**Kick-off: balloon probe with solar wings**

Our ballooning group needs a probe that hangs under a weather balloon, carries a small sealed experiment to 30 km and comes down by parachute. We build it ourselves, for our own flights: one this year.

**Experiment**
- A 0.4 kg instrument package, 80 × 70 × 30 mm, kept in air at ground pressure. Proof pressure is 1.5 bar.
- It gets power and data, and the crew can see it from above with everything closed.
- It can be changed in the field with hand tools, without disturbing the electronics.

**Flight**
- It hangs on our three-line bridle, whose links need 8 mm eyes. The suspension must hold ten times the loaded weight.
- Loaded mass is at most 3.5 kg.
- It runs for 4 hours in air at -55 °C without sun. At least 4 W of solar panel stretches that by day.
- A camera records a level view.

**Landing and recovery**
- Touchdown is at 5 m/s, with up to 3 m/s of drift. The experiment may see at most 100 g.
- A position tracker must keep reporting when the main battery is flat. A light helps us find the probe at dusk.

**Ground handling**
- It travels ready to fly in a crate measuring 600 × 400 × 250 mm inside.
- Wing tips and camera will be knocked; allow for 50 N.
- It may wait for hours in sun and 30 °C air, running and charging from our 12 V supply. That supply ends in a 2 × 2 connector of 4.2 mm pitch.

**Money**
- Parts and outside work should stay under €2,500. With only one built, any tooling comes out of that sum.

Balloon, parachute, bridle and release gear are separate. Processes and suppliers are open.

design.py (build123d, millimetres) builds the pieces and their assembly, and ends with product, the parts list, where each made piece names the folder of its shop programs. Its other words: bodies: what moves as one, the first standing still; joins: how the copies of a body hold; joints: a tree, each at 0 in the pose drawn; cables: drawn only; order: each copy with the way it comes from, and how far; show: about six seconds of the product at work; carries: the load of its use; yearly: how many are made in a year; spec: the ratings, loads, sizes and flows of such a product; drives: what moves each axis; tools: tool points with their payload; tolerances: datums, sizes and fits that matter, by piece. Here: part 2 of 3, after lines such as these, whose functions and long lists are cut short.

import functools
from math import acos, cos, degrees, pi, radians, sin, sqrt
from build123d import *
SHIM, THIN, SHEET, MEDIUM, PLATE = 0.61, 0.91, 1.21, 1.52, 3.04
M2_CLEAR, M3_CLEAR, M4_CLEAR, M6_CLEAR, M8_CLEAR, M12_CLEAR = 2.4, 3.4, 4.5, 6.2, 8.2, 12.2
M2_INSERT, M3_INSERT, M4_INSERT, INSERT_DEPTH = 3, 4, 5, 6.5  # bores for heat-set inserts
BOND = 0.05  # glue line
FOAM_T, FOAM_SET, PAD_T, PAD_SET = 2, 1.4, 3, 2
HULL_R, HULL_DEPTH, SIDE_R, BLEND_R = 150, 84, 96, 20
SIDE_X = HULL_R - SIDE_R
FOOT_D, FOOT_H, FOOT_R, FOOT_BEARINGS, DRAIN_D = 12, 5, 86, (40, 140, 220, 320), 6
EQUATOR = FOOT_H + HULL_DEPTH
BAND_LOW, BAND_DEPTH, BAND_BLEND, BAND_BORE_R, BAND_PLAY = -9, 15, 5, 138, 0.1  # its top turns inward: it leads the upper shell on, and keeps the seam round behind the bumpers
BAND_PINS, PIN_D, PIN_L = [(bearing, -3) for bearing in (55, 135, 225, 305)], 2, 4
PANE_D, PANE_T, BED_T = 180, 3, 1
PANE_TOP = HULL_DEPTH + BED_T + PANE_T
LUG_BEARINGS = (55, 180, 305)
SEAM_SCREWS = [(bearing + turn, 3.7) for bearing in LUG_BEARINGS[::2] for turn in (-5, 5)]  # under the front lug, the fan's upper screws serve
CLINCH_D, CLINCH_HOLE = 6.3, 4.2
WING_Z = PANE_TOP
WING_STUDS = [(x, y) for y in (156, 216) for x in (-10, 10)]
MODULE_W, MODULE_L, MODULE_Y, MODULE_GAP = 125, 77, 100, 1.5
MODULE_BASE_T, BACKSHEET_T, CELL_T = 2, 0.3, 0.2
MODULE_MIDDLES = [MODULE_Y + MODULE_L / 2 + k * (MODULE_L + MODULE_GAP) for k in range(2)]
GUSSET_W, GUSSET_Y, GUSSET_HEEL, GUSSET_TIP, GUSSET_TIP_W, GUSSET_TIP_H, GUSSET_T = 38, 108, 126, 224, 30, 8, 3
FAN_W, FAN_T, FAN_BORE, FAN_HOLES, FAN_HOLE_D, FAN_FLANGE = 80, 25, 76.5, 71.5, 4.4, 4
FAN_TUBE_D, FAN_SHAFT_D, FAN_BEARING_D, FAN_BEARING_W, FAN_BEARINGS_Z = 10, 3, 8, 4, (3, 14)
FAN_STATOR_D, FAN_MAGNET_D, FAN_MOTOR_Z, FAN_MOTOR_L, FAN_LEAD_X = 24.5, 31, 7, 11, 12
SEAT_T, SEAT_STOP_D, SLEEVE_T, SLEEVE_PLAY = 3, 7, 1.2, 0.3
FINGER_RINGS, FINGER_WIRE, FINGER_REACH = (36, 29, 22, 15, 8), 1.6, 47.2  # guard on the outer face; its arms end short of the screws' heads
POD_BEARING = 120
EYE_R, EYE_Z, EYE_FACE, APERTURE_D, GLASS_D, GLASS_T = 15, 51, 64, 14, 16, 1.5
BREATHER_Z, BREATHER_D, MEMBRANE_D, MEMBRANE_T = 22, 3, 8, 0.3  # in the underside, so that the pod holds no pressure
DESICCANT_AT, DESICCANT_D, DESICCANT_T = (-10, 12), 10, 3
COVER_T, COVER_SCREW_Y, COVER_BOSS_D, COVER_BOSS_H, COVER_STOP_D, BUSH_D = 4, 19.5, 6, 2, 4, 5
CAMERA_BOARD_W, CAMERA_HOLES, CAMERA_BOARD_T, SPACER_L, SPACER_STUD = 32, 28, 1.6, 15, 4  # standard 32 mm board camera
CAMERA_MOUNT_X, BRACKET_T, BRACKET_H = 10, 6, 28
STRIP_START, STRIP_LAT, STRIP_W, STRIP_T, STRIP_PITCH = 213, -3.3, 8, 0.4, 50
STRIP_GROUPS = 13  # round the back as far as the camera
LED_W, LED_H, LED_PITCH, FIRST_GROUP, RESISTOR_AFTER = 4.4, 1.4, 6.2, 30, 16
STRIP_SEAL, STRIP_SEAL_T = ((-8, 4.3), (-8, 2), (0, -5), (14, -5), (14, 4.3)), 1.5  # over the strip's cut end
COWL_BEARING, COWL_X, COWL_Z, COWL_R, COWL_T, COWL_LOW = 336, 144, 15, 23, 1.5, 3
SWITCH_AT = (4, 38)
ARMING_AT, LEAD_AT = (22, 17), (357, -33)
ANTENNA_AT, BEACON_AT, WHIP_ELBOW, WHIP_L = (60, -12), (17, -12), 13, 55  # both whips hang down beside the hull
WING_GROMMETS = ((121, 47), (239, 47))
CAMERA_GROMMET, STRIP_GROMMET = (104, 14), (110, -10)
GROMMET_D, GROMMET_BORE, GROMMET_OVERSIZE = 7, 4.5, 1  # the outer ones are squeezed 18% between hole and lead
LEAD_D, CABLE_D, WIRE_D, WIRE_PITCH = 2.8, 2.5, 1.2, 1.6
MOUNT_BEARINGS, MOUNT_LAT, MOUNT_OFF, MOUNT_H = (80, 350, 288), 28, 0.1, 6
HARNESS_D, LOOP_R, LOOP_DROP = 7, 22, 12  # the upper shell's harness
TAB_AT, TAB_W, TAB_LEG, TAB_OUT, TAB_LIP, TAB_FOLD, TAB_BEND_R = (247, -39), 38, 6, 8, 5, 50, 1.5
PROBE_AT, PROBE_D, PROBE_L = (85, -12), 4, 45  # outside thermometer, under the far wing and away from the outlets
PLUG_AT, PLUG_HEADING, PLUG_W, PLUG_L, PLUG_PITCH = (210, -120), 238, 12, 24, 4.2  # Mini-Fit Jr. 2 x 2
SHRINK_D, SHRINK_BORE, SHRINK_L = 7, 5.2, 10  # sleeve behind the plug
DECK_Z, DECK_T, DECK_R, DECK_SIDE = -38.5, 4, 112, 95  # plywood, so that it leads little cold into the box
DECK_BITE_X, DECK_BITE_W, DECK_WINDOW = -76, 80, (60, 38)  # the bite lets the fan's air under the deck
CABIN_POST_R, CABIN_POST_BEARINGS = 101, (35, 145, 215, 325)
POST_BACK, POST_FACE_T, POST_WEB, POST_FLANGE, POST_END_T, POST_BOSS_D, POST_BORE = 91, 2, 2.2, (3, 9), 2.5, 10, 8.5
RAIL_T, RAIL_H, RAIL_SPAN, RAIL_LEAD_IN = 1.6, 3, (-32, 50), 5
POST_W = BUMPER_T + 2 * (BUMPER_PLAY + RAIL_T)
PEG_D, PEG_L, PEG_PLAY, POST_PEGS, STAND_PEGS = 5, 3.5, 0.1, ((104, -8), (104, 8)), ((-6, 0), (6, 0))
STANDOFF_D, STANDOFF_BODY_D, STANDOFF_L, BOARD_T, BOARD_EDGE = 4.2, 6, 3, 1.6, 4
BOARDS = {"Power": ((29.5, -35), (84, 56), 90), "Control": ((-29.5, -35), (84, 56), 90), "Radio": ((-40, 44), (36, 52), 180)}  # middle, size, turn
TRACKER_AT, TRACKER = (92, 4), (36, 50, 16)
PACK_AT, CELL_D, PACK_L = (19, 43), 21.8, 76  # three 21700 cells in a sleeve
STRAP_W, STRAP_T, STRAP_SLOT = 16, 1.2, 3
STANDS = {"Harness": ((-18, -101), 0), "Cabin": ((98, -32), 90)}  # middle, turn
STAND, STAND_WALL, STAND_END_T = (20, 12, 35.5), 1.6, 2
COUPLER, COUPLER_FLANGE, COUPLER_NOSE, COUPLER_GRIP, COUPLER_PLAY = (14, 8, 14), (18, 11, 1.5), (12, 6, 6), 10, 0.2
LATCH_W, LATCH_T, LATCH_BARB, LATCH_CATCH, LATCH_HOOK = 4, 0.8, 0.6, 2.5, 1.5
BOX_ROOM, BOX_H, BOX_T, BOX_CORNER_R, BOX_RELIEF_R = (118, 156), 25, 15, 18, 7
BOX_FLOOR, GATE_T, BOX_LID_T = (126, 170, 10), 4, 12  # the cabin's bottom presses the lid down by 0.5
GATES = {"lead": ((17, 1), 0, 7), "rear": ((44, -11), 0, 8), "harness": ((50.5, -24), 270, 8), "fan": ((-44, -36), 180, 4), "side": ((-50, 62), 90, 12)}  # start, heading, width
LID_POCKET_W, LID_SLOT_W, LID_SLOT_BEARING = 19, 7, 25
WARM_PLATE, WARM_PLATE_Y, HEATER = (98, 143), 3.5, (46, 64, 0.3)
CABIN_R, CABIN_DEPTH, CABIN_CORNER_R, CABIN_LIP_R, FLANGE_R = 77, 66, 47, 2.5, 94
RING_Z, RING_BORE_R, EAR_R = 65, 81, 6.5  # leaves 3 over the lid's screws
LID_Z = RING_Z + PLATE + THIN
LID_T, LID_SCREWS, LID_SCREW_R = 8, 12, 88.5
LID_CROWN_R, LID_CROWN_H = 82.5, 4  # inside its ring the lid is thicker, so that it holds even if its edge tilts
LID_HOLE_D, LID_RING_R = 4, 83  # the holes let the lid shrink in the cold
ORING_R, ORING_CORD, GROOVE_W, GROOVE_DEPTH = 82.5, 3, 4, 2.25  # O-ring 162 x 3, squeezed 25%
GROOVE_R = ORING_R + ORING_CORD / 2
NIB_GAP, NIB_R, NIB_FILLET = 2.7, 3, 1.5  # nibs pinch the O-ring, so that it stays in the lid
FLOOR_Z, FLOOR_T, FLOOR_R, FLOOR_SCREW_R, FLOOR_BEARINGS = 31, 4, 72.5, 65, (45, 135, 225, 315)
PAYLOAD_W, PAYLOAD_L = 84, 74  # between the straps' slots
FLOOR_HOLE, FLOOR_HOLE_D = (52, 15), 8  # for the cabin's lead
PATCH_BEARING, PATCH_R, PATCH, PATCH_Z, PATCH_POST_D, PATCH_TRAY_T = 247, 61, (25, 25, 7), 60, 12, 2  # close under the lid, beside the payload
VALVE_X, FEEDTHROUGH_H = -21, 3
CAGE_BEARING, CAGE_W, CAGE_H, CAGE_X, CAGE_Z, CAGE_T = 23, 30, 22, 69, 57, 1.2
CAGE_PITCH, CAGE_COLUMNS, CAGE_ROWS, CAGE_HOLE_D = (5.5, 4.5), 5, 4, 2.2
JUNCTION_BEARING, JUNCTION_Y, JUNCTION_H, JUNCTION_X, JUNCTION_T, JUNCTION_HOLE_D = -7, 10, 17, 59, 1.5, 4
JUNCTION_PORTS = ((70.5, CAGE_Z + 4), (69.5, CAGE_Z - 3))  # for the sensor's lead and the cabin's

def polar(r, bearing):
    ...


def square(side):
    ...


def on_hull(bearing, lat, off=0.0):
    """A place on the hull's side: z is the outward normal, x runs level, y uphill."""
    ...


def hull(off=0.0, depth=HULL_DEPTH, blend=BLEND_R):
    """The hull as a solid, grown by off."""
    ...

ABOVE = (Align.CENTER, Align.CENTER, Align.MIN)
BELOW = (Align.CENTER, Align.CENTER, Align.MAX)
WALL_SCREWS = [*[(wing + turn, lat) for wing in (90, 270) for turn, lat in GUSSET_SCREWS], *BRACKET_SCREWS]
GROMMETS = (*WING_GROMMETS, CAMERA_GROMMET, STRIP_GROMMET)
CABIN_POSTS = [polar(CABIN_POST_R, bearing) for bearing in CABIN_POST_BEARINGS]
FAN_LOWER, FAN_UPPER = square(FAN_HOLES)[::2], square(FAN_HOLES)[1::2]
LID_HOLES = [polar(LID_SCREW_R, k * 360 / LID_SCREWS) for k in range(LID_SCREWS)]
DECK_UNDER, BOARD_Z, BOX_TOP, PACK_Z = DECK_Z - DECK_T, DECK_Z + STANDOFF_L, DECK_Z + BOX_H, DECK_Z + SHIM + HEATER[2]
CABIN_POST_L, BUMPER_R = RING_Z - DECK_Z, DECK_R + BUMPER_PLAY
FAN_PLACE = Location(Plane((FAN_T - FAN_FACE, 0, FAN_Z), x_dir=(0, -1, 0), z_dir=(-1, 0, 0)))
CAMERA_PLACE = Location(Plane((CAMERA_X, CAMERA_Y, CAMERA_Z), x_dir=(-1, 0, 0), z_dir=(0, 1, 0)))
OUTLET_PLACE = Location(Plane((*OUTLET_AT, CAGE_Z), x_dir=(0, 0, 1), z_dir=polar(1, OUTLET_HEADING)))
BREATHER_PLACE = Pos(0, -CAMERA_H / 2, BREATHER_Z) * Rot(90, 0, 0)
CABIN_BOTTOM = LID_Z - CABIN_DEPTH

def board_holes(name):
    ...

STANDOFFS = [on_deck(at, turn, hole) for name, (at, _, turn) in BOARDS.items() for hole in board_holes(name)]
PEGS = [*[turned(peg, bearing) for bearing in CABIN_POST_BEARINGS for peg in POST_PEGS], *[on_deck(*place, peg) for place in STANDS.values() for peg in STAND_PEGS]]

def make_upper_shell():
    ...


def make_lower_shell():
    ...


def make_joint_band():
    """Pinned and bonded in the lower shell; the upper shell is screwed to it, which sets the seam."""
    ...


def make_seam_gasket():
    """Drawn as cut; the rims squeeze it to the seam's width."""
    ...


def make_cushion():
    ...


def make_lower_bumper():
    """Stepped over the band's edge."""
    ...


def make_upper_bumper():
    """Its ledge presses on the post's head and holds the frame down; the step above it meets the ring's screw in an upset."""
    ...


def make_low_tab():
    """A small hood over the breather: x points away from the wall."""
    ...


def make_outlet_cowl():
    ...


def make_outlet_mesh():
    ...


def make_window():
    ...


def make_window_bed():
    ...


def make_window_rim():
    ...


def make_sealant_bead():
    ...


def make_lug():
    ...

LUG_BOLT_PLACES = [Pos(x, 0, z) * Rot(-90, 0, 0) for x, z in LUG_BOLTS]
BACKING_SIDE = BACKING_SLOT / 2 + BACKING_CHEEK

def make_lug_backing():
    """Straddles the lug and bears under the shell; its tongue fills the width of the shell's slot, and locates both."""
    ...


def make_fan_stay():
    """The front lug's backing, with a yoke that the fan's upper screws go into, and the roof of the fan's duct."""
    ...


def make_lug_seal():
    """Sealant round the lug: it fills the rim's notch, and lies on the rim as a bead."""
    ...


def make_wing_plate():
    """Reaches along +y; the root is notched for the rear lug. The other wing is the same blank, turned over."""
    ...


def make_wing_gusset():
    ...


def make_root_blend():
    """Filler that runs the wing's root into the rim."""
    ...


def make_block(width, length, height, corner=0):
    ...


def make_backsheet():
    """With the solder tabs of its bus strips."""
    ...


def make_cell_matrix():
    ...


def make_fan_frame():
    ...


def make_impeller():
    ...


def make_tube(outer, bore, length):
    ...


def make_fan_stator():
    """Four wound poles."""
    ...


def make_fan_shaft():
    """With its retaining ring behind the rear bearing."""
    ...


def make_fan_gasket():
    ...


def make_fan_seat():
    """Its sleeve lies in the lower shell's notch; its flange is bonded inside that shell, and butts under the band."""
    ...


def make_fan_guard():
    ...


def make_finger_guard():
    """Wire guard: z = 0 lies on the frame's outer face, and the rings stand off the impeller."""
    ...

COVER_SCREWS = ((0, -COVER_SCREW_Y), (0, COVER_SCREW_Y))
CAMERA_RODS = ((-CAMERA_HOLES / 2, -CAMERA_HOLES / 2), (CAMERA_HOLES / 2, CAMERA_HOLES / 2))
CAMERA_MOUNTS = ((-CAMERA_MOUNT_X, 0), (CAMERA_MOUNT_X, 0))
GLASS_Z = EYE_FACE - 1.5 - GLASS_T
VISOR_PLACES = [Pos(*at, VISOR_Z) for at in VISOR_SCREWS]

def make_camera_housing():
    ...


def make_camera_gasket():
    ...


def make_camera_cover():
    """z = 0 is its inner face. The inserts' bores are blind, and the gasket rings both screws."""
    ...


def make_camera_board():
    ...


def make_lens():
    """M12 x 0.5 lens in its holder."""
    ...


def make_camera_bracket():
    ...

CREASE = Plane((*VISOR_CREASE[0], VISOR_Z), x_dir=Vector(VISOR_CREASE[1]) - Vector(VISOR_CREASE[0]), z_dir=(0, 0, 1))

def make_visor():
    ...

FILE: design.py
# ---------------------------------------------------------------- deck

def strap_slots(span):
    """For a strap along x, round something of that length."""
    with BuildSketch() as slots:
        with GridLocations(span + STRAP_SLOT, 0, 2, 1):
            SlotCenterToCenter(STRAP_W, STRAP_SLOT, rotation=90)
    return slots.sketch


def pack_slots():
    along, over = strap_slots(PACK_L), strap_slots(3 * CELL_D)
    with BuildSketch() as slots:
        with Locations(PACK_AT):
            add(along)
            add(over, rotation=90)
    return slots.sketch


def make_deck():
    slots = pack_slots()
    with BuildPart() as part:
        with BuildSketch():
            Circle(DECK_R)
            split(bisect_by=Plane.XZ.offset(-DECK_SIDE))
            with Locations((DECK_BITE_X, 0)):
                RectangleRounded(DECK_R, DECK_BITE_W, 6, align=(Align.MAX, Align.CENTER), mode=Mode.SUBTRACT)
            for holes, diameter in ((CABIN_POSTS, M4_CLEAR), (PEGS, PEG_D + 2 * PEG_PLAY), (STANDOFFS, STANDOFF_D)):
                with Locations(*holes):
                    Circle(diameter / 2, mode=Mode.SUBTRACT)
            for at, _, turn in (BOARDS["Power"], BOARDS["Control"]):  # lightening
                with Locations(at):
                    RectangleRounded(*DECK_WINDOW, 6, rotation=turn, mode=Mode.SUBTRACT)
            add(slots, mode=Mode.SUBTRACT)
        extrude(amount=-DECK_T)
    return part.part


def make_cabin_post():
    """x points away from the hull's axis, and z = 0 is the deck's top. Its face bears on both bumpers, which lie between its rails."""
    half, back, (low, high) = POST_W / 2, POST_FLANGE[1] / 2, (z - DECK_Z for z in RAIL_SPAN)
    ends = [Pos(CABIN_POST_R, 0), Pos(CABIN_POST_R, 0, CABIN_POST_L) * Rot(180, 0, 0)]
    with BuildPart() as part:
        with BuildSketch():  # I-section
            with Locations((DECK_R, 0)):
                Rectangle(POST_FACE_T, POST_W, align=(Align.MAX, Align.CENTER))
                Rectangle(DECK_R - POST_BACK, POST_WEB, align=(Align.MAX, Align.CENTER))
            with Locations((POST_BACK, 0)):
                Rectangle(*POST_FLANGE, align=(Align.MIN, Align.CENTER))
        extrude(amount=CABIN_POST_L)
        with BuildSketch(Plane.XY, Plane.XY.offset(CABIN_POST_L - POST_END_T)):  # foot and head
            Polygon((POST_BACK, back), (POST_BACK, -back), (DECK_R - POST_FACE_T, -half), (DECK_R - POST_FACE_T, half), align=None)
        extrude(amount=POST_END_T)
        with BuildSketch(Plane.YZ.offset(DECK_R)):  # rails
            Polygon((half, low), (half, high), (half - RAIL_T / 2, high), (half - RAIL_T, high - RAIL_LEAD_IN), (half - RAIL_T, low + RAIL_LEAD_IN), (half - RAIL_T / 2, low), align=None)
            mirror(about=Plane.YZ)
        extrude(amount=RAIL_H)
        with Locations(*POST_PEGS):  # they take the deck's sideways load
            Cylinder(PEG_D / 2, PEG_L, align=BELOW)
        with Locations(*ends):
            Cylinder(POST_BOSS_D / 2, POST_BORE + 2, align=ABOVE)
            Cylinder(M4_INSERT / 2, POST_BORE, align=ABOVE, mode=Mode.SUBTRACT)
    return part.part


def make_socket_stand():
    """Open at both ends, for the socket's lead."""
    length, width, height = STAND
    with BuildPart() as part:
        Box(length, width, height, align=ABOVE)
        with Locations((0, 0, STAND_END_T)):
            Box(length, width - 2 * STAND_WALL, height - 2 * STAND_END_T, align=ABOVE, mode=Mode.SUBTRACT)
            Box(COUPLER[0] + 2 * COUPLER_PLAY, COUPLER[1] + 2 * COUPLER_PLAY, height, align=ABOVE, mode=Mode.SUBTRACT)
        with Locations(*STAND_PEGS):
            Cylinder(PEG_D / 2, PEG_L, align=BELOW)
    return part.part


def make_board(name):
    with BuildPart() as part:
        with BuildSketch():
            RectangleRounded(*BOARDS[name][1], 3)
            with Locations(*board_holes(name)):
                Circle(3.2 / 2, mode=Mode.SUBTRACT)
        extrude(amount=BOARD_T)
    return part.part


def make_battery():
    with BuildPart() as part:
        with BuildSketch(Plane.YZ):
            with Locations((0, CELL_D / 2)):
                SlotOverall(3 * CELL_D, CELL_D)
        extrude(amount=PACK_L / 2, both=True)
    return part.part


def make_warm_plate():
    """It stops short of the box's wall, and 1 mm under the boards' clipped leads."""
    slots = pack_slots()
    with BuildPart() as part:
        with BuildSketch():
            with Locations((0, WARM_PLATE_Y)):
                RectangleRounded(*WARM_PLATE, 6)
            with Locations(*STANDOFFS):
                Circle(STANDOFF_BODY_D / 2 + 0.5, mode=Mode.SUBTRACT)
            add(slots, mode=Mode.SUBTRACT)
        extrude(amount=SHIM)
    return part.part


def box_outline():
    """The notches locate the box between the posts."""
    with BuildSketch() as outline:
        RectangleRounded(*(side + 2 * BOX_T for side in BOX_ROOM), BOX_CORNER_R)
        with Locations(*[polar(POST_BACK + BOX_RELIEF_R / 2, bearing) for bearing in CABIN_POST_BEARINGS]):
            Circle(BOX_RELIEF_R, mode=Mode.SUBTRACT)
    return outline.sketch


def make_box_floor():
    return make_block(*BOX_FLOOR, BOX_CORNER_R)


def make_box_wall():
    outline = box_outline()
    with BuildPart() as part:
        with BuildSketch():
            add(outline)
            RectangleRounded(*BOX_ROOM, BOX_CORNER_R - BOX_T, mode=Mode.SUBTRACT)
        extrude(amount=BOX_H)
    return part.part


def make_gate_plate():
    """The lower layer of the box's lid: the leads lie in its gates, so that it lifts off them."""
    outline = box_outline()
    with BuildPart() as part:
        with BuildSketch():
            add(outline)
            for start, heading, width in GATES.values():
                with Locations(Pos(*start) * Rot(0, 0, heading)):
                    RectangleRounded(DECK_R, width, 1.5, align=(Align.MIN, Align.CENTER), mode=Mode.SUBTRACT)
        extrude(amount=GATE_T)
    return part.part


def make_box_lid():
    """The upper layer: a pocket for feedthrough and valve, and an open slot for the cabin's two leads."""
    outline = box_outline()
    with BuildPart() as part:
        with BuildSketch():
            add(outline)
            with Locations((VALVE_X / 2, 0)):
                SlotCenterToCenter(abs(VALVE_X), LID_POCKET_W, mode=Mode.SUBTRACT)
            with Locations(Rot(0, 0, LID_SLOT_BEARING)):
                Rectangle(DECK_R, LID_SLOT_W, align=(Align.MIN, Align.CENTER), mode=Mode.SUBTRACT)
        extrude(amount=BOX_LID_T)
    return part.part


def make_strap(span, height):
    """Hook-and-loop strap, drawn tight round that section; its overlap is left out"""
    with BuildPart() as part:
        with BuildSketch(Plane.XZ):
            RectangleRounded(span + 2 * STRAP_T, height + 2 * STRAP_T, STRAP_T)
            Rectangle(span, height, mode=Mode.SUBTRACT)
        extrude(amount=STRAP_W / 2, both=True)
    return part.part


# ---------------------------------------------------------------- cabin

@functools.cache
def cabin_room(off=0.0):
    with BuildPart() as room:
        with Locations((0, 0, CABIN_BOTTOM - off)):
            Cylinder(CABIN_R + off, CABIN_DEPTH + off, align=ABOVE)
        fillet(edges().sort_by(Axis.Z)[0], CABIN_CORNER_R + off)
    return room.part


def make_cabin():
    flat, corner, lip = CABIN_R - CABIN_CORNER_R, CABIN_BOTTOM + CABIN_CORNER_R, CABIN_R + THIN + CABIN_LIP_R
    neck = LID_Z - THIN - CABIN_LIP_R
    with BuildPart() as part:
        with BuildSketch(Plane.XZ):
            with BuildLine():
                Polyline((flat, CABIN_BOTTOM), (0, CABIN_BOTTOM), (0, CABIN_BOTTOM - THIN), (flat, CABIN_BOTTOM - THIN))
                Polyline((lip, LID_Z), (FLANGE_R, LID_Z), (FLANGE_R, LID_Z - THIN), (lip, LID_Z - THIN))
                for off in (0, THIN):
                    RadiusArc((flat, CABIN_BOTTOM - off), (CABIN_R + off, corner), -CABIN_CORNER_R - off)
                    Line((CABIN_R + off, corner), (CABIN_R + off, neck))
                    RadiusArc((CABIN_R + off, neck), (lip, LID_Z - off), CABIN_LIP_R + THIN - off)
            make_face()
        revolve(axis=Axis.Z)
        for holes, diameter in (([(0, 0)], M12_CLEAR), ([(VALVE_X, 0)], M6_CLEAR), (LID_HOLES, M3_CLEAR)):
            with Locations(*holes):
                Hole(diameter / 2)
    return part.part


def make_clamp_ring():
    with BuildPart() as part:
        with BuildSketch():
            Circle(FLANGE_R)
            with Locations(*[Rot(0, 0, bearing) * Pos(CABIN_POST_R - EAR_R, 0) for bearing in CABIN_POST_BEARINGS]):
                SlotCenterToCenter(2 * EAR_R, 2 * EAR_R)
            Circle(RING_BORE_R, mode=Mode.SUBTRACT)
            with Locations(*CABIN_POSTS):
                Circle(M4_CLEAR / 2, mode=Mode.SUBTRACT)
            with Locations(*LID_HOLES):
                Circle(3 / 2, mode=Mode.SUBTRACT)
        extrude(amount=PLATE)
    return part.part


def groove_island():
    """The groove's inner flank, with its nibs."""
    with BuildSketch() as island:
        Circle(GROOVE_R - GROOVE_W)
        with PolarLocations(GROOVE_R - NIB_GAP - NIB_R, LID_SCREWS):
            Circle(NIB_R)
        fillet([v for v in vertices() if Vector(v).length < GROOVE_R - GROOVE_W + 0.1], NIB_FILLET)
    return island.sketch


def make_cabin_lid():
    island = groove_island()
    with BuildPart() as part:
        Cylinder(FLANGE_R, LID_T, align=ABOVE)
        Cylinder(LID_CROWN_R, LID_T + LID_CROWN_H, align=ABOVE)
        with BuildSketch():
            Circle(GROOVE_R)
            add(island, mode=Mode.SUBTRACT)
        extrude(amount=GROOVE_DEPTH, mode=Mode.SUBTRACT)
        with Locations(*LID_HOLES):
            Hole(LID_HOLE_D / 2)
    return part.part


def make_lid_ring():
    """Spreads the screws' load over the polycarbonate: about 9 MPa in flight and 12 at the proof pressure, against 14 for crazing; but up to 23 over the groove, until the lid's thick part covers it."""
    with BuildPart() as part:
        with BuildSketch():
            Circle(FLANGE_R)
            Circle(LID_RING_R, mode=Mode.SUBTRACT)
            with Locations(*LID_HOLES):
                Circle(M3_CLEAR / 2, mode=Mode.SUBTRACT)
        extrude(amount=MEDIUM)
    return part.part


def make_cabin_floor():
    """Two crossed straps hold the payload on it."""
    slots, cross_slots = strap_slots(PAYLOAD_W), strap_slots(PAYLOAD_L)
    with BuildPart() as part:
        with BuildSketch():
            Circle(FLOOR_R)
            with Locations(*[polar(FLOOR_SCREW_R, bearing) for bearing in FLOOR_BEARINGS]):
                Circle(M3_CLEAR / 2, mode=Mode.SUBTRACT)
            with Locations(FLOOR_HOLE, polar(PATCH_R, PATCH_BEARING)):
                Circle(FLOOR_HOLE_D / 2, mode=Mode.SUBTRACT)
            add(slots, mode=Mode.SUBTRACT)
            add(cross_slots, rotation=90, mode=Mode.SUBTRACT)
        extrude(amount=FLOOR_T)
    return part.part


def make_patch_post():
    """z = 0 is the floor's top; the antenna's lead runs down its bore."""
    height = PATCH_Z - FLOOR_Z - FLOOR_T
    with BuildPart() as part:
        Cylinder(FLOOR_HOLE_D / 2 - 0.1, FLOOR_T, align=BELOW)
        chamfer(edges().sort_by(Axis.Z)[0], 0.5)
        Cylinder(PATCH_POST_D / 2, height, align=ABOVE)
        with BuildSketch(Plane.XY.offset(height)):
            RectangleRounded(*PATCH[:2], 3)
        extrude(amount=-PATCH_TRAY_T)
        Hole(2.5)
    return part.part


def make_floor_block():
    room = cabin_room(-BOND)
    with BuildPart() as part:
        with Locations((FLOOR_SCREW_R - 5, 0, FLOOR_Z)):
            Box(20, 14, 12, align=(Align.MIN, Align.CENTER, Align.MAX))
        add(room, mode=Mode.INTERSECT)
        with Locations((FLOOR_SCREW_R, 0, FLOOR_Z)):
            Cylinder(M3_INSERT / 2, INSERT_DEPTH, align=BELOW, mode=Mode.SUBTRACT)
    return part.part


def make_sensor_cage():
    """A perforated cover on the cabin's wall."""
    room = cabin_room(-BOND)
    with BuildPart() as part:
        with Locations((CAGE_X, 0, CAGE_Z)):
            Box(CABIN_R - CAGE_X, CAGE_W, CAGE_H, align=(Align.MIN, Align.CENTER, Align.CENTER))
        with Locations((CAGE_X + CAGE_T, 0, CAGE_Z)):
            Box(CABIN_R - CAGE_X, CAGE_W - 2 * CAGE_T, CAGE_H - 2 * CAGE_T, align=(Align.MIN, Align.CENTER, Align.CENTER), mode=Mode.SUBTRACT)
        add(room, mode=Mode.INTERSECT)
        with BuildSketch(Plane.YZ.offset(CAGE_X)):
            with Locations((0, CAGE_Z)):
                with GridLocations(*CAGE_PITCH, CAGE_COLUMNS, CAGE_ROWS):
                    Circle(CAGE_HOLE_D / 2)
        extrude(amount=CAGE_T, mode=Mode.SUBTRACT)
        with Locations((CAGE_X + 3.5, -CAGE_W / 2, CAGE_Z + 5)):  # way out for the lead
            Cylinder(2, 4 * CAGE_T, rotation=(90, 0, 0), mode=Mode.SUBTRACT)
    return part.part


def junction_body(inset):
    with BuildPart() as body:
        with Locations((JUNCTION_X + inset, JUNCTION_Y - inset, CAGE_Z)):
            Box(CABIN_R - JUNCTION_X, 4 * JUNCTION_Y, JUNCTION_H - 2 * inset, align=(Align.MIN, Align.MAX, Align.CENTER))
        split(bisect_by=Plane(OUTLET_PLACE).offset(-inset), keep=Keep.BOTTOM)
    return body.part


def make_junction_box():
    """On the cabin's wall beside the cage: its slanted side carries the payload's socket, and it joins the sensor to the cabin's lead."""
    room, outside, hollow = cabin_room(-BOND), junction_body(0), junction_body(JUNCTION_T)
    with BuildPart() as part:
        add(outside)
        fillet(edges().filter_by(Axis.Z).group_by(Axis.X)[0], JUNCTION_T)
        add(hollow, mode=Mode.SUBTRACT)
        add(room, mode=Mode.INTERSECT)
        with Locations(OUTLET_PLACE):
            Cylinder(M8_CLEAR / 2, JUNCTION_T, align=BELOW, mode=Mode.SUBTRACT)
        with BuildSketch(Plane.XZ.offset(-JUNCTION_Y)):  # ways out for both leads
            with Locations(*JUNCTION_PORTS):
                Circle(JUNCTION_HOLE_D / 2)
        extrude(amount=JUNCTION_T, mode=Mode.SUBTRACT)
    return part.part


# ---------------------------------------------------------------- bought parts

def make_turned(*steps, bore=0):
    """A stack of round steps (diameter, from, to)."""
    with BuildPart() as part:
        for diameter, low, high in steps:
            with Locations((0, 0, low)):
                Cylinder(diameter / 2, high - low, align=ABOVE)
        if bore:
            Hole(bore / 2)
    return part.part


def make_button_screw(d, length):
    """ISO 7380"""
    head, height, key = {3: (5.7, 1.65, 2), 4: (7.6, 2.2, 2.5)}[d]
    with BuildPart() as part:
        with BuildSketch(Plane.XZ):
            with BuildLine():
                Polyline((0.4 * d, height), (0, height), (0, -length), (d / 2, -length), (d / 2, 0), (head / 2, 0), (head / 2, 0.15 * height))
                RadiusArc((head / 2, 0.15 * height), (0.4 * d, height), -0.6 * head)
            make_face()
        revolve(axis=Axis.Z)
        with BuildSketch(Plane.XY.offset(height)):
            RegularPolygon(key / 2, 6, major_radius=False)
        extrude(amount=-0.6 * height, mode=Mode.SUBTRACT)
    return part.part


def make_hexagon(flats, height, bore):
    with BuildPart() as part:
        with BuildSketch():
            RegularPolygon(flats / 2, 6, major_radius=False)
            Circle(bore / 2, mode=Mode.SUBTRACT)
        extrude(amount=height)
    return part.part


def make_camera_spacer():
    """M2 hexagon spacer, tapped at the top, with a stud below."""
    with BuildPart() as part:
        with BuildSketch():
            RegularPolygon(4 / 2, 6, major_radius=False)
        extrude(amount=SPACER_L)
        with Locations((0, 0, SPACER_L)):
            Cylinder(1, 6, align=BELOW, mode=Mode.SUBTRACT)
        Cylinder(1, SPACER_STUD, align=BELOW)
    return part.part


def make_grommet(bore, oversize=0.0):
    """For a hole of GROMMET_D in thin sheet; one that seals is drawn oversize, as moulded."""
    return make_turned((GROMMET_D + oversize, -THIN, 0), (GROMMET_D + 3, 0, 1.5), (GROMMET_D + 3, -THIN - 1.5, -THIN), bore=bore)


def make_wing_grommet():
    """Closes on each of the two wires."""
    blank = make_grommet(0, GROMMET_OVERSIZE)
    with BuildPart() as part:
        add(blank)
        with GridLocations(WIRE_PITCH, 0, 2, 1):
            Hole(WIRE_D / 2)
    return part.part


def make_harness_mount():
    """A self-adhesive base with its tie."""
    with BuildPart() as part:
        Cylinder(10 / 2, 2, align=ABOVE)
        with BuildSketch(Plane.YZ):
            with Locations((0, MOUNT_H)):
                Circle(HARNESS_D / 2 + 1.2)
                Circle(HARNESS_D / 2, mode=Mode.SUBTRACT)
        extrude(amount=2.5 / 2, both=True)
    return part.part


def make_whip():
    """Bulkhead elbow, with the stub hanging down."""
    with BuildPart() as part:
        Cylinder(6 / 2, 10, align=BELOW)
        Cylinder(9 / 2, WHIP_ELBOW + 4.5, align=ABOVE)
        with Locations((0, 0, WHIP_ELBOW)):
            Cylinder(6.5 / 2, WHIP_L, align=ABOVE, rotation=(90, 0, 0))
    return part.part


def make_cable_tie():
    """Drawn tight round a lead; its head is too big for the grommet."""
    with BuildPart() as part:
        Cylinder(LEAD_D / 2 + 1, 2.5, align=ABOVE)
        with Locations((0, LEAD_D / 2 + 0.3, 0)):
            Box(4.5, 3.5, 4.5, align=(Align.CENTER, Align.MIN, Align.MIN))
        Hole(LEAD_D / 2)
    return part.part


def make_oring():
    with BuildPart() as part:
        Torus(ORING_R, ORING_CORD / 2)
    return part.part


def make_gland():
    """M12 x 1.5"""
    with BuildPart() as part:
        with BuildSketch():
            RegularPolygon(15 / 2, 6, major_radius=False)
        extrude(amount=3.5)
        with Locations((0, 0, -8)):
            Cylinder(6, 30, align=ABOVE)
        with Locations((0, 0, 5.5)):
            Cylinder(8.35, 16.5, align=ABOVE)
        chamfer(edges().sort_by(Axis.Z)[-1], 2)
        Hole(6.5 / 2)
    return part.part


def make_feedthrough():
    """M12 x 1.5, potted flush with its head."""
    with BuildPart() as part:
        with BuildSketch():
            RegularPolygon(15 / 2, 6, major_radius=False)
        extrude(amount=FEEDTHROUGH_H)
        Cylinder(6, 8, align=BELOW)
        Hole(6.5 / 2)
    return part.part


LATCH_PLANE = Plane((0, 0, 0), x_dir=(0, -1, 0), z_dir=(-1, 0, 0))


def make_coupler_socket():
    """z = 0 is the underside of its flange."""
    with BuildPart() as part:
        Box(*COUPLER)
        Box(*COUPLER_FLANGE, align=ABOVE)
        with Locations((0, 0, COUPLER[2] / 2)):
            Box(*COUPLER_NOSE, align=BELOW, mode=Mode.SUBTRACT)
        with BuildSketch(LATCH_PLANE):  # catch
            with Locations((COUPLER[1] / 2, COUPLER[2] / 2)):
                Polygon((0, 0), (0, -LATCH_CATCH), (LATCH_BARB, -LATCH_CATCH), align=None)
        extrude(amount=LATCH_W / 2, both=True)
    return part.part


def make_coupler_plug():
    """z = 0 is the socket's mouth."""
    gap, hook = LATCH_BARB + 0.1, -LATCH_CATCH - 0.1
    with BuildPart() as part:
        Box(*COUPLER_NOSE, align=BELOW)
        Box(*COUPLER[:2], COUPLER_GRIP, align=ABOVE)
        with BuildSketch(LATCH_PLANE):  # latch
            with Locations((COUPLER[1] / 2, 0)):
                Polygon((0.1, hook), (gap, hook - LATCH_HOOK), (gap + LATCH_T, hook - LATCH_HOOK), (gap + LATCH_T, COUPLER_GRIP), (0, COUPLER_GRIP),
                        (0, COUPLER_GRIP - LATCH_HOOK), (gap, COUPLER_GRIP - LATCH_HOOK), (gap, hook), align=None)
        extrude(amount=LATCH_W / 2, both=True)
    return part.part


def make_main_switch():
    """Latching push button for a 12 mm hole, sunk 2.5 in its guard."""
    with BuildPart() as part:
        Cylinder(12 / 2, 18, align=BELOW)
        Cylinder(14 / 2, 7, align=ABOVE)
        fillet(edges().sort_by(Axis.Z)[-1], 1)
        Cylinder(11 / 2, 12, align=ABOVE)
        with Locations((0, 0, 7)):
            Cylinder(9 / 2, 5, align=ABOVE, mode=Mode.SUBTRACT)
            Cylinder(8 / 2, 2.5, align=ABOVE)
        with Locations((-2.5, 0, -18), (2.5, 0, -18)):
            Box(0.6, 2.8, 5, align=BELOW)
    return part.part


def make_plug():
    """x runs from the wires to the mouth."""
    with BuildPart() as part:
        Box(PLUG_L, PLUG_W, PLUG_W, align=(Align.MIN, Align.CENTER, Align.CENTER))
        with BuildSketch(Plane.YZ.offset(PLUG_L)):
            with Locations(*square(PLUG_PITCH)):
                Rectangle(3.6, 3.6)
        extrude(amount=-10, mode=Mode.SUBTRACT)
        with Locations((PLUG_L - 5, PLUG_W / 2, 0)):  # catch
            Box(3.4, 2.8, 3.4)
    return part.part


def strip_bearing(along):
    return STRIP_START + degrees(along / HULL_R)


def make_strip():
    half = degrees(STRIP_W / 2 / SIDE_R)
    with BuildPart() as part:
        with BuildSketch(Plane.XZ.rotated((0, 0, STRIP_START))):
            with BuildLine():
                inner, outer = (CenterArc((SIDE_X, 0), SIDE_R + off, STRIP_LAT - half, 2 * half) for off in (0, STRIP_T))
                Line(inner @ 0, outer @ 0)
                Line(inner @ 1, outer @ 1)
            make_face()
        revolve(axis=Axis.Z, revolution_arc=degrees(STRIP_GROUPS * STRIP_PITCH / HULL_R))
    return part.part

def make_strip_seal():
    """Black sealant over the strip's end, drawn out toward the seam."""
    skin, strip = hull(STRIP_SEAL_T) - hull(), make_strip()
    with BuildPart() as part:
        with BuildSketch(Plane(on_hull(STRIP_START, STRIP_LAT))):
            Polygon(*STRIP_SEAL, align=None)
        extrude(amount=2 * STRIP_SEAL_T, both=True)
        add(skin, mode=Mode.INTERSECT)
        add(strip, mode=Mode.SUBTRACT)
    return part.part


# ---------------------------------------------------------------- assembly

if __name__ == "__main__":
    centre = Pos(0, 0, EQUATOR)
    flip = Rot(180, 0, 0)
    lugs = [centre * Rot(0, 0, bearing) for bearing in LUG_BEARINGS]
    wings = [centre, centre * Rot(0, 0, 180)]
    modules = [wing * Pos(0, y, WING_Z + SHEET) for wing in wings for y in MODULE_MIDDLES]
    fan = centre * FAN_PLACE
    guard = fan * Pos(0, 0, -FOAM_SET - SEAT_T)
    pod = centre * Rot(0, 0, POD_BEARING)
    camera = pod * CAMERA_PLACE
    cover = camera * Pos(0, 0, -FOAM_SET)
    bosses, stack = cover * Pos(0, 0, COVER_BOSS_H), SPACER_L + CAMERA_BOARD_T
    deck = centre * Pos(0, 0, DECK_Z)
    floor_screws = [centre * Pos(*polar(FLOOR_SCREW_R, bearing), FLOOR_Z) for bearing in FLOOR_BEARINGS]
    pack, floor = centre * Pos(*PACK_AT, PACK_Z), centre * Pos(0, 0, FLOOR_Z)
    strapped = PACK_Z + CELL_D - DECK_UNDER
    straps = centre * Pos(*PACK_AT, DECK_UNDER + strapped / 2)
    corners = [centre * Rot(0, 0, bearing) for bearing in CABIN_POST_BEARINGS]
    boards = {name: centre * Pos(*at, BOARD_Z) * Rot(0, 0, turn) for name, (at, _, turn) in BOARDS.items()}
    stands = {name: deck * Pos(*at) * Rot(0, 0, turn) for name, (at, turn) in STANDS.items()}
    seated, mated = Pos(0, 0, STAND[2]), Pos(0, 0, STAND[2] + COUPLER[2] / 2)
    patch = centre * Rot(0, 0, PATCH_BEARING) * Pos(PATCH_R, 0)
    junction = centre * Rot(0, 0, JUNCTION_BEARING)
    outlet = junction * OUTLET_PLACE
    lead_plug = Pos(*PLUG_AT, PLUG_W / 2) * Rot(0, 0, PLUG_HEADING)
    groups = [FIRST_GROUP + k * STRIP_PITCH for k in range(STRIP_GROUPS)]
    pot_inside, pot_outside = centre * Pos(0, 0, CABIN_BOTTOM), centre * Pos(0, 0, CABIN_BOTTOM - THIN) * flip

    def outside(at, off=0.0):
        return centre * on_hull(*at, off)

    def inside(at, off=0.0):
        return centre * on_hull(*at, -THIN - off) * flip

    lug, backing, lug_seal = make_lug(), make_lug_backing(), make_lug_seal()
    gusset, wing_plate, root_blend = make_wing_gusset(), make_wing_plate(), make_root_blend()
    cabin_post, cushion, lower_bumper, upper_bumper = make_cabin_post(), make_cushion(), make_lower_bumper(), make_upper_bumper()
    stand, coupler_socket, coupler_plug = make_socket_stand(), make_coupler_socket(), make_coupler_plug()
    floor_block, camera_board = make_floor_block(), make_camera_board()
    module_base, backsheet, cells = make_block(MODULE_W, MODULE_L, MODULE_BASE_T), make_backsheet(), make_cell_matrix()
    led, resistor = make_block(LED_W, LED_W, LED_H), make_block(1.6, 3.2, 0.6)
    m3x6, m3x8, m3x10, m3x16, m3x35 = (make_button_screw(3, length) for length in (6, 8, 10, 16, 35))
    m4x10, m4x20 = (make_button_screw(4, length) for length in (10, 20))
    m2x5, m2x8 = (make_turned((2, -length, 0), (4, 0, 1.6)) for length in (5, 8))
    insert_m2, insert_m3, insert_m4 = (make_turned((d + 1, -length, 0), bore=d) for d, length in ((2, 4), (3, 4), (4, 6)))
    lock_nut, fan_nut, gland, gland_nut = make_hexagon(5.5, 4, 3), make_hexagon(5.5, 2.4, 3), make_gland(), make_hexagon(17, 3, 12)
    standoff = make_turned((STANDOFF_D, -DECK_T, 0), (STANDOFF_BODY_D, 0, STANDOFF_L), bore=3)
    stud, foot = make_turned((3, 0, 10)), make_turned((FOOT_D, -FOOT_H, 0))
    clinch_nut, pin = make_turned((CLINCH_HOLE, -0.8, 0), (CLINCH_D, 0, 1.5), bore=3), make_turned((PIN_D, 0, PIN_L))
    grommet, wing_grommet, harness_mount = make_grommet(CABLE_D, GROMMET_OVERSIZE), make_wing_grommet(), make_harness_mount()
    fan_bearing = make_tube(FAN_BEARING_D, FAN_SHAFT_D + 0.02, FAN_BEARING_W)
    spacer, cable_tie, whip, panel_nut = make_camera_spacer(), make_cable_tie(), make_whip(), make_hexagon(8, 2, 6)

    assembly = Compound(children=[
        centre * make_upper_shell(),  # Upper shell-1
        centre * make_lower_shell(),  # Lower shell-1
        centre * make_joint_band(),  # Joint band-1
        *[outside(at, -PIN_L) * pin for at in BAND_PINS],  # Band pin
        *[inside(at, BAND_PLAY + THIN + 0.06) * clinch_nut for at in SEAM_SCREWS],  # Seam nut
        *[outside(at) * m3x6 for at in SEAM_SCREWS],  # Seam screw
        centre * make_seam_gasket(),  # Seam gasket-1
        *[place * cushion for place in corners],  # Cushion
        *[place * lower_bumper for place in corners],  # Lower bumper
        *[place * upper_bumper for place in corners],  # Upper bumper
        *[Pos(*polar(FOOT_R, bearing), FOOT_H) * foot for bearing in FOOT_BEARINGS],  # Foot
        outside(TAB_AT, BOND) * Location(Plane((0, TAB_LEG / 2, 0), x_dir=(0, 0, 1), z_dir=(0, 1, 0))) * make_low_tab(),  # Low tab-1
        centre * Rot(0, 0, COWL_BEARING) * make_outlet_cowl(),  # Outlet cowl-1
        centre * Rot(0, 0, COWL_BEARING) * Pos(0, 0, COWL_LOW) * make_outlet_mesh(),  # Outlet mesh-1
        centre * Pos(0, 0, HULL_DEPTH) * make_window_bed(),  # Window bed-1
        centre * Pos(0, 0, HULL_DEPTH + BED_T) * make_window(),  # Window-1
        centre * make_window_rim(),  # Window rim-1
        centre * Pos(0, 0, PANE_TOP) * make_sealant_bead(),  # Sealant bead-1
        *[place * lug for place in lugs],  # Lug
        *[place * backing for place in lugs[::2]],  # Lug backing
        lugs[1] * make_fan_stay(),  # Fan stay-1
        *[place * bolt * Pos(0, 0, -BACKING_SIDE) * flip * insert_m4 for place in lugs for bolt in LUG_BOLT_PLACES],  # Lug insert
        *[place * bolt * Pos(0, 0, BACKING_SIDE) * m4x20 for place in lugs for bolt in LUG_BOLT_PLACES],  # Lug bolt
        *[place * lug_seal for place in lugs],  # Lug seal
        *[wing * root_blend for wing in wings],  # Root blend
        *[wing * gusset for wing in wings],  # Wing gusset
        *[centre * Rot(turn, 0, 0) * Pos(0, 0, side * (WING_Z + SHEET / 2)) * wing_plate for turn, side in ((0, 1), (180, -1))],  # Wing plate
        *[wing * Pos(*at, WING_Z + SHEET) * flip * stud for wing in wings for at in WING_STUDS],  # Wing stud
        *[wing * Pos(*at, WING_Z - GUSSET_T) * flip * lock_nut for wing in wings for at in WING_STUDS],  # Wing nut
        *[outside(at, 0.1) * flip * insert_m3 for at in WALL_SCREWS],  # Wall insert
        *[inside(at, 0.04) * m3x6 for at in WALL_SCREWS],  # Wall screw
        *[place * module_base for place in modules],  # Module base
        *[place * Pos(0, 0, MODULE_BASE_T) * backsheet for place in modules],  # Module backsheet
        *[place * Pos(0, 0, MODULE_BASE_T + BACKSHEET_T) * cells for place in modules],  # Module cells
        fan * make_fan_frame(),  # Fan frame-1
        fan * Pos(0, 0, 2) * make_tube(FAN_MAGNET_D - 1, FAN_TUBE_D, 1),  # Fan driver board-1
        fan * Pos(0, 0, FAN_MOTOR_Z) * make_fan_stator(),  # Fan stator-1
        *[fan * Pos(0, 0, z) * fan_bearing for z in FAN_BEARINGS_Z],  # Fan bearing
        fan * make_fan_shaft(),  # Fan shaft-1
        fan * Pos(0, 0, FAN_MOTOR_Z) * make_tube(FAN_MAGNET_D, FAN_STATOR_D + 1, FAN_MOTOR_L),  # Fan magnet-1
        fan * make_impeller(),  # Fan impeller-1
        centre * make_fan_seat(),  # Fan seat-1
        fan * Pos(0, 0, -(FOAM_T + FOAM_SET) / 2) * make_fan_gasket(),  # Fan gasket-1
        guard * make_fan_guard(),  # Fan guard-1
        guard * Pos(-FAN_LEAD_X, 0) * make_grommet(GROMMET_BORE),  # Guard grommet-1
        fan * Pos(0, 0, FAN_T) * make_finger_guard(),  # Finger guard-1
        *[fan * Pos(*at, FAN_T + FINGER_WIRE) * m3x35 for at in (*FAN_LOWER, *FAN_UPPER)],  # Fan screw
        *[guard * Pos(*at, -THIN) * flip * fan_nut for at in FAN_LOWER],  # Fan nut
        *[guard * Pos(*at, -THIN) * insert_m3 for at in FAN_UPPER],  # Stay insert
        pod * make_camera_bracket(),  # Camera bracket-1
        pod * CREASE.location * make_visor(),  # Visor-1
        *[pod * place * insert_m2 for place in VISOR_PLACES],  # Visor insert
        *[pod * place * Pos(0, 0, THIN) * m2x5 for place in VISOR_PLACES],  # Visor screw
        camera * make_camera_housing(),  # Camera housing-1
        camera * Pos(0, 0, GLASS_Z) * make_turned((GLASS_D, 0, GLASS_T)),  # Camera glass-1
        camera * BREATHER_PLACE * make_turned((MEMBRANE_D, 0, MEMBRANE_T)),  # Camera breather-1
        camera * Pos(0, 0, -FOAM_T) * make_camera_gasket(),  # Camera gasket-1
        cover * make_camera_cover(),  # Camera cover-1
        cover * Pos(*DESICCANT_AT) * make_turned((DESICCANT_D, 0, DESICCANT_T)),  # Desiccant-1
        *[camera * Pos(*at) * flip * insert_m2 for at in COVER_SCREWS],  # Housing insert
        *[cover * Pos(*at, -COVER_T) * flip * m2x8 for at in COVER_SCREWS],  # Cover screw
        cover * make_turned((BUSH_D + 0.6, -COVER_T, 0), (BUSH_D + 3, 0, 1.5), bore=CABLE_D),  # Camera bush-1
        *[bosses * Pos(*at) * insert_m2 for at in CAMERA_RODS],  # Spacer insert
        *[bosses * Pos(*at, k * stack) * spacer for k in range(2) for at in CAMERA_RODS],  # Camera spacer
        bosses * Pos(0, 0, SPACER_L) * camera_board,  # Camera power board-1
        bosses * Pos(0, 0, stack + SPACER_L) * camera_board,  # Camera sensor board-1
        bosses * Pos(0, 0, 2 * stack) * make_lens(),  # Camera lens-1
        *[bosses * Pos(*at, 2 * stack) * m2x5 for at in CAMERA_RODS],  # Sensor screw
        *[cover * Pos(*at, -COVER_T) * flip * insert_m3 for at in CAMERA_MOUNTS],  # Cover insert
        *[cover * Pos(*at, -COVER_T - BRACKET_T) * flip * m3x10 for at in CAMERA_MOUNTS],  # Camera screw
        centre * make_strip(),  # LED strip-1
        *[outside((strip_bearing(at + k * LED_PITCH), STRIP_LAT), STRIP_T) * led for at in groups for k in (-1, 0, 1)],  # LED
        *[outside((strip_bearing(at + RESISTOR_AFTER), STRIP_LAT), STRIP_T) * resistor for at in groups],  # Strip resistor
        centre * make_strip_seal(),  # Strip seal-1
        deck * make_deck(),  # Deck-1
        *[centre * Pos(*at, DECK_UNDER) * flip * m4x10 for at in CABIN_POSTS],  # Deck screw
        deck * make_warm_plate(),  # Warm plate-1
        *[deck * Pos(*at) * standoff for at in STANDOFFS],  # Standoff
        boards["Power"] * make_board("Power"),  # Power board-1
        boards["Control"] * make_board("Control"),  # Control board-1
        boards["Radio"] * make_board("Radio"),  # Radio board-1
        *[centre * Pos(*at, BOARD_Z + BOARD_T) * m3x6 for at in STANDOFFS],  # Board screw
        deck * Pos(*TRACKER_AT) * make_block(*TRACKER, 4),  # GPS tracker-1
        centre * Pos(0, 0, DECK_UNDER - BOX_FLOOR[2]) * make_box_floor(),  # Box floor-1
        deck * make_box_wall(),  # Box wall-1
        centre * Pos(0, 0, BOX_TOP) * make_gate_plate(),  # Gate plate-1
        centre * Pos(0, 0, BOX_TOP + GATE_T) * make_box_lid(),  # Box lid-1
        deck * Pos(*PACK_AT, SHIM) * make_block(*HEATER, 2),  # Battery heater-1
        pack * make_battery(),  # Battery-1
        straps * make_strap(PACK_L, strapped),  # Battery strap-1
        straps * Rot(0, 0, 90) * make_strap(3 * CELL_D, strapped + 2 * STRAP_T),  # Battery cross strap-1
        *[place * stand for place in stands.values()],  # Socket stand
        stands["Harness"] * seated * coupler_socket,  # Harness socket-1
        stands["Harness"] * mated * coupler_plug,  # Harness plug-1
        stands["Cabin"] * seated * coupler_socket,  # Cabin socket-1
        stands["Cabin"] * mated * coupler_plug,  # Cabin plug-1
        centre * make_cabin(),  # Cabin-1
        centre * Pos(0, 0, RING_Z) * make_clamp_ring(),  # Clamp ring-1
        centre * Pos(0, 0, LID_Z) * make_cabin_lid(),  # Cabin lid-1
        centre * Pos(0, 0, LID_Z + GROOVE_DEPTH / 2) * make_oring(),  # Lid O-ring-1
        centre * Pos(0, 0, LID_Z + LID_T) * make_lid_ring(),  # Lid ring-1
        *[centre * Pos(*at, LID_Z + LID_T + MEDIUM) * m3x16 for at in LID_HOLES],  # Lid screw
        *[place * Pos(0, 0, DECK_Z) * cabin_post for place in corners],  # Cabin post
        *[deck * Pos(*at) * end * insert_m4 for at in CABIN_POSTS for end in (flip, Pos(0, 0, CABIN_POST_L))],  # Post insert
        *[centre * Pos(*at, RING_Z + PLATE) * m4x10 for at in CABIN_POSTS],  # Ring screw
        floor * make_cabin_floor(),  # Cabin floor-1
        floor * Pos(0, 0, FLOOR_T / 2) * make_strap(PAYLOAD_W, FLOOR_T),  # Payload strap-1
        floor * Pos(0, 0, FLOOR_T / 2) * Rot(0, 0, 90) * make_strap(PAYLOAD_L, FLOOR_T + 2 * STRAP_T),  # Cross strap-1
        *[centre * Rot(0, 0, bearing) * floor_block for bearing in FLOOR_BEARINGS],  # Floor block
        *[place * insert_m3 for place in floor_screws],  # Floor insert
        *[place * Pos(0, 0, FLOOR_T) * m3x8 for place in floor_screws],  # Floor screw
        centre * Rot(0, 0, CAGE_BEARING) * make_sensor_cage(),  # Sensor cage-1
        centre * Rot(0, 0, CAGE_BEARING) * Pos(CAGE_X + CAGE_T, 0, CAGE_Z + 3) * Rot(0, 90, 0) * make_block(11, 16, 3),  # Cabin sensor-1
        junction * make_junction_box(),  # Junction box-1
        outlet * make_turned((8, -10, 8), (11, -JUNCTION_T - 3, -JUNCTION_T), bore=5.5),  # Payload socket-1
        outlet * make_hexagon(10, 2.5, 8),  # Socket nut-1
        patch * Pos(0, 0, FLOOR_Z + FLOOR_T) * make_patch_post(),  # Patch post-1
        patch * Pos(0, 0, PATCH_Z) * make_block(*PATCH, 3),  # GPS antenna-1
        pot_outside * make_feedthrough(),  # Feedthrough-1
        pot_inside * gland_nut,  # Feedthrough nut-1
        pot_inside * Pos(VALVE_X, 0) * make_turned((6, -6, 0), (12, 0, 16), bore=2),  # Relief valve-1
        pot_outside * Pos(VALVE_X, 0) * make_hexagon(10, 3.2, 6),  # Valve nut-1
        outside(SWITCH_AT) * make_main_switch(),  # Main switch-1
        inside(SWITCH_AT, 0.4) * make_hexagon(14, 2, 12),  # Switch nut-1
        outside(ARMING_AT) * make_turned((8, -12, 0), (11, 0, 5), bore=5),  # Arming socket-1
        outside(ARMING_AT, 5) * make_turned((5, -8, 0), (10, 0, 12)),  # Arming plug-1
        inside(ARMING_AT, 0.2) * make_hexagon(10, 2.5, 8),  # Arming nut-1
        outside(ANTENNA_AT) * whip,  # Radio whip-1
        outside(BEACON_AT) * whip,  # Beacon whip-1
        *[inside(at, 0.1) * panel_nut for at in (ANTENNA_AT, BEACON_AT)],  # Whip nut
        outside(LEAD_AT) * gland,  # Lead gland-1
        inside(LEAD_AT, 0.5) * gland_nut,  # Gland nut-1
        outside(PROBE_AT) * make_turned((6, -10, 0), (9, 0, 4), (PROBE_D, 4, PROBE_L), (2, PROBE_L, PROBE_L + 4)),  # Outside probe-1
        inside(PROBE_AT, 0.1) * panel_nut,  # Probe nut-1
        *[outside(at) * wing_grommet for at in WING_GROMMETS],  # Wing grommet
        *[outside(at) * grommet for at in (CAMERA_GROMMET, STRIP_GROMMET)],  # Grommet
        *[inside((bearing, MOUNT_LAT), MOUNT_OFF) * harness_mount for bearing in MOUNT_BEARINGS],  # Harness mount
        *[inside(at, 3.5) * cable_tie for at in GROMMETS],  # Cable tie
        lead_plug * make_plug(),  # Lead plug-1
        lead_plug * Rot(0, -90, 0) * make_tube(SHRINK_D, SHRINK_BORE, SHRINK_L),  # Lead sleeve-1
    ])


# ---------------------------------------------------------------- product

def copies(name, count):
    return [f"{name}-{k + 1}" for k in range(count)]


def made(material, finish, *names, **more):
    return {name: {"folder": name.lower().replace(" ", "_"), "material": material, "finish": finish, **more} for name in names}


def standard(size, *names, **more):
    return {name: {"bought": size, **more} for name in names}


def unit(what, material, finish, grams, *threads):
    listed = [{"male": male, "d": d, "pitch": pitch, "from": [0, 0, start], "to": [0, 0, end]} for male, d, pitch, start, end in threads]
    return {"bought": what, "material": material, "finish": finish, "grams": grams, **({"threads": listed} if listed else {})}


def normal(at, way=1):
    return tuple(Plane(on_hull(*at)).z_dir * way)


def put(names, way, travel=30):
    return {"put": [names] if isinstance(names, str) else names, "from": tuple(way), "travel": travel}


def pairs(first, second, how):
    return [[a, b, how] for a, b in zip(first, second if isinstance(second, list) else [second] * len(first))]


def twice(names):
    return [name for name in names for _ in range(2)]


UP, DOWN = (0, 0, 1), (0, 0, -1)
OUT, IN = (-1, 0, 0), (1, 0, 0)
AHEAD, ASTERN = (*polar(1, POD_BEARING + 90), 0), (*polar(1, POD_BEARING - 90), 0)
ALUMINIUM, SILVER, BLACK = "aluminium 5052-H32", "#c3c8cc paint", "#161616 plastic"
A2 = {"material": "stainless steel 304", "finish": "steel"}
FAN = "axial fan 80 x 80 x 25 with brushless motor, 12 V 1.8 W, 2500 rpm, ball bearings, speed output"
MODULE = "solar module 125 x 77, 4 V 1.1 W"
STRIP = "LED strip 8 mm, 12 V 3 W, self-adhesive"
BOARD_CAMERA = "board camera 32 x 32 with recorder and M12 lens, 5 V 2 W"
WHIP = "bulkhead elbow stub antenna 433 MHz with U.FL lead"
ARMING = "sealed panel socket M8 with shorting plug"
ROTOR = ["Fan impeller-1", "Fan magnet-1", "Fan shaft-1"]
STRIP_PARTS = [*copies("LED", 3 * STRIP_GROUPS), *copies("Strip resistor", STRIP_GROUPS)]

pieces = {
    **made(ALUMINIUM, SILVER, "Upper shell", "Window rim", "Wing plate", "Lug", "Visor"),
    **made(ALUMINIUM, "polished aluminium", "Lower shell", "Low tab"),
    **made(ALUMINIUM, "aluminium", "Joint band", "Outlet mesh", "Fan guard", "Warm plate", "Clamp ring", "Lid ring"),
    **made(ALUMINIUM, "#9a9a9c paint", "Cabin"),
    **made("PA12", SILVER, "Wing gusset", "Camera bracket", "Outlet cowl"),
    **made("PA12", BLACK, "Camera housing", "Camera cover", "Fan seat", "Fan stay", "Junction box"),
    **made("PA12", "#8d8d90 plastic", "Lug backing", "Cabin post", "Socket stand", "Floor block", "Sensor cage", "Patch post"),
    **made("acrylic", "clear", "Window"),
    **made("PC", "clear", "Cabin lid"),
    **made("plywood", "birch", "Deck", "Cabin floor"),
    **made("rubber EPDM", "black rubber", "Window bed"),
    **made("foam", "dark grey foam", "Seam gasket", "Fan gasket", "Camera gasket"),
    **made("foam", "dark grey foam", "Cushion", "Lower bumper", "Upper bumper"),
    **made("foam", "white foam", "Box floor", "Box wall", "Gate plate", "Box lid"),
    **made("FR4", "green", "Power board", "Control board", "Radio board"),
    # Screws have a nylon locking patch; liquid locker would craze the lid
    **standard("ISO7380 M3x6", "Wall screw", "Seam screw", "Board screw", **A2),
    **standard("ISO7380 M3x8", "Floor screw", **A2),
    **standard("ISO7380 M3x10", "Camera screw", **A2),
    **standard("ISO7380 M3x16", "Lid screw", **A2),
    **standard("ISO7380 M3x35", "Fan screw", **{**A2, "finish": "blackened steel"}),
    **standard("ISO7380 M4x10", "Deck screw", "Ring screw", **A2),
    **standard("ISO7380 M4x20", "Lug bolt", **A2),
    **standard("ISO7045 M2x5", "Sensor screw", "Visor screw", **A2),
    **standard("ISO7045 M2x8", "Cover screw", **A2),
    **standard("ISO10511 M3", "Wing nut", **A2),
    **standard("ISO4032 M3", "Fan nut", **A2),  # locked by the patch on its screw
    **standard("ISO2338 2x4", "Band pin", **A2),
    **standard("INSERT M2x4", "Housing insert", "Spacer insert", "Visor insert"),
    **standard("INSERT M3x4", "Wall insert", "Stay insert", "Cover insert", "Floor insert"),
    **standard("INSERT M4x6", "Lug insert", "Post insert"),
    **standard("STUD M3x10", "Wing stud", **A2),
    **standard("ORING 162x3", "Lid O-ring", material="silicone"),
    **standard("FOOT 12x5", "Foot"),
    **standard("GLAND M12", "Lead gland"),  # with a two-hole seal for the lead's cores
    "Seam nut": unit("self-clinching nut M3, short shank for 0.8 sheet", "stainless steel 304", "steel", 0.3, (False, 3, 0.5, -0.8, 1.5)),
    "Standoff": unit("press-in standoff M3 x 3 with a knurled shank, for wood and laminate", "brass C360", "brass", 0.8, (False, 3, 0.5, -DECK_T, STANDOFF_L)),
    "Fan frame": unit(FAN, "PBT-GF30", BLACK, 34),
    "Fan driver board": unit(FAN, "FR4", "green plastic", 2),
    "Fan stator": unit(FAN, "copper", "copper", 16),  # copper wound on iron
    "Fan bearing": unit(FAN, "bearing steel 100Cr6", "steel", 1),
    "Fan shaft": unit(FAN, "stainless steel 420", "steel", 1),
    "Fan magnet": unit(FAN, "ferrite", "dark grey plastic", 11),
    "Fan impeller": unit(FAN, "PBT-GF30", "#242222 plastic", 14),
    "Finger guard": unit("wire finger guard for an 80 mm fan", "stainless steel 304", "steel", 20),
    "Module base": unit(MODULE, "FR4", BLACK, 20),
    "Module backsheet": unit(MODULE, "PET", "#e6edf2 plastic", 3),
    "Module cells": unit(MODULE, "silicon", "#3a4268 plastic", 3),
    "LED strip": unit(STRIP, "PET", BLACK, 8),
    "LED": unit(STRIP, "PC", "#f3e58a plastic", 0.1),
    "Strip resistor": unit(STRIP, "ceramic", "#8a7a66 plastic", 0.02),
    "Camera power board": unit(BOARD_CAMERA, "FR4", "green plastic", 5),
    "Camera sensor board": unit(BOARD_CAMERA, "FR4", "green plastic", 5),
    "Camera lens": unit(BOARD_CAMERA, "glass", "#3a2016 plastic", 7),
    "Camera glass": unit("glass disc 16 x 1.5", "glass", "clear", 1),
    "Camera breather": unit("self-adhesive vent 8 mm, water-repellent membrane on a polyester ring", "PET", "dark grey plastic", 0.02),
    "Desiccant": unit("self-adhesive desiccant tablet 10 x 3", "ceramic", "white plastic", 0.3),
    "Camera spacer": unit("hexagon spacer M2 x 15, male-female", "brass C360", "brass", 1.6, (True, 2, 0.4, 0, -SPACER_STUD), (False, 2, 0.4, SPACER_L, SPACER_L - 6)),
    "Camera bush": unit("sealing bush for a 5 mm hole and a 2.5 mm cable", "silicone", "black rubber", 0.2),  # squeezed 19% between hole and cable
    "Sealant bead": unit("polyurethane sealant, grey", "TPU", "#b4bcc2 rubber", 2),
    "Lug seal": unit("polyurethane sealant, grey", "TPU", "#b4bcc2 rubber", 0.2),
    "Strip seal": unit("polyurethane sealant, black", "TPU", "black rubber", 0.3),
    "Root blend": unit("polyurethane sealant, painted over", "TPU", SILVER, 1.5),
    "Battery": unit("Li-ion pack 3S1P 21700, 10.8 V 5 Ah, with protection, balancer and thermistor", "PVC", "#2a5db0 plastic", 217),  # the material is its sleeve's
    # Its thermostat and cut-out lie in the grooves between the cells, and are left undrawn
    "Battery heater": unit("foil heater 46 x 64, 12 V 8 W, with its own 10 C thermostat, a thermistor and a 50 C thermal cut-out", "PET", "#c8552b plastic", 4),
    "Battery strap": unit("hook-and-loop strap 16 x 300", "fabric", "black fabric", 3),
    "Battery cross strap": unit("hook-and-loop strap 16 x 300", "fabric", "black fabric", 3),
    "Harness socket": unit("latching panel socket 2 x 5, 2 mm pitch, 3 A, for -55 C", "PBT-GF30", BLACK, 1.5),
    "Harness plug": unit("latching plug 2 x 5, 2 mm pitch, 3 A, for -55 C", "PBT-GF30", BLACK, 1.5),
    "Cabin socket": unit("latching panel socket 1 x 5, 2 mm pitch, 3 A, for -55 C", "PBT-GF30", "grey plastic", 1.5),
    "Cabin plug": unit("latching plug 1 x 5, 2 mm pitch, 3 A, for -55 C", "PBT-GF30", "grey plastic", 1.5),
    "Payload strap": unit("hook-and-loop strap 16 x 300", "fabric", "#b08a60 fabric", 3),
    "Cross strap": unit("hook-and-loop strap 16 x 300", "fabric", "#b08a60 fabric", 3),
    "GPS tracker": unit("GPS beacon with its own 433 MHz transmitter, protected lithium primary cell for -55 C, serial output and two antenna sockets", "ABS", BLACK, 35),
    "GPS antenna": unit("active GPS patch antenna 25 x 25", "ceramic", "#c9b79a plastic", 11),
    "Cabin sensor": unit("temperature and humidity sensor module, I2C, 3.3 V", "FR4", "#2b3a6b plastic", 1),
    "Outside probe": unit("air temperature probe, bare NTC bead 10k on a 45 mm nylon stem, bulkhead M6", "PA6", "white plastic", 2, (True, 6, 0.75, 0, -10)),
    "Probe nut": unit("panel nut M6 x 0.75", "brass C360", "brass", 0.5, (False, 6, 0.75, 0, 2)),
    "Payload socket": unit("panel socket M8, 5 poles, rear mounting", "brass C360", "nickel", 5, (True, 8, 0.5, 8, -JUNCTION_T)),
    "Socket nut": unit("panel nut M8 x 0.5", "brass C360", "nickel", 1, (False, 8, 0.5, 0, 2.5)),
    "Feedthrough": unit("potted cable feedthrough M12 with O-ring", "PA6", "grey plastic", 2, (True, 12, 1.5, 0, -8)),  # resin fills its bore
    "Feedthrough nut": unit("gland lock nut M12 x 1.5", "PA6", "grey plastic", 1, (False, 12, 1.5, 0, 3)),
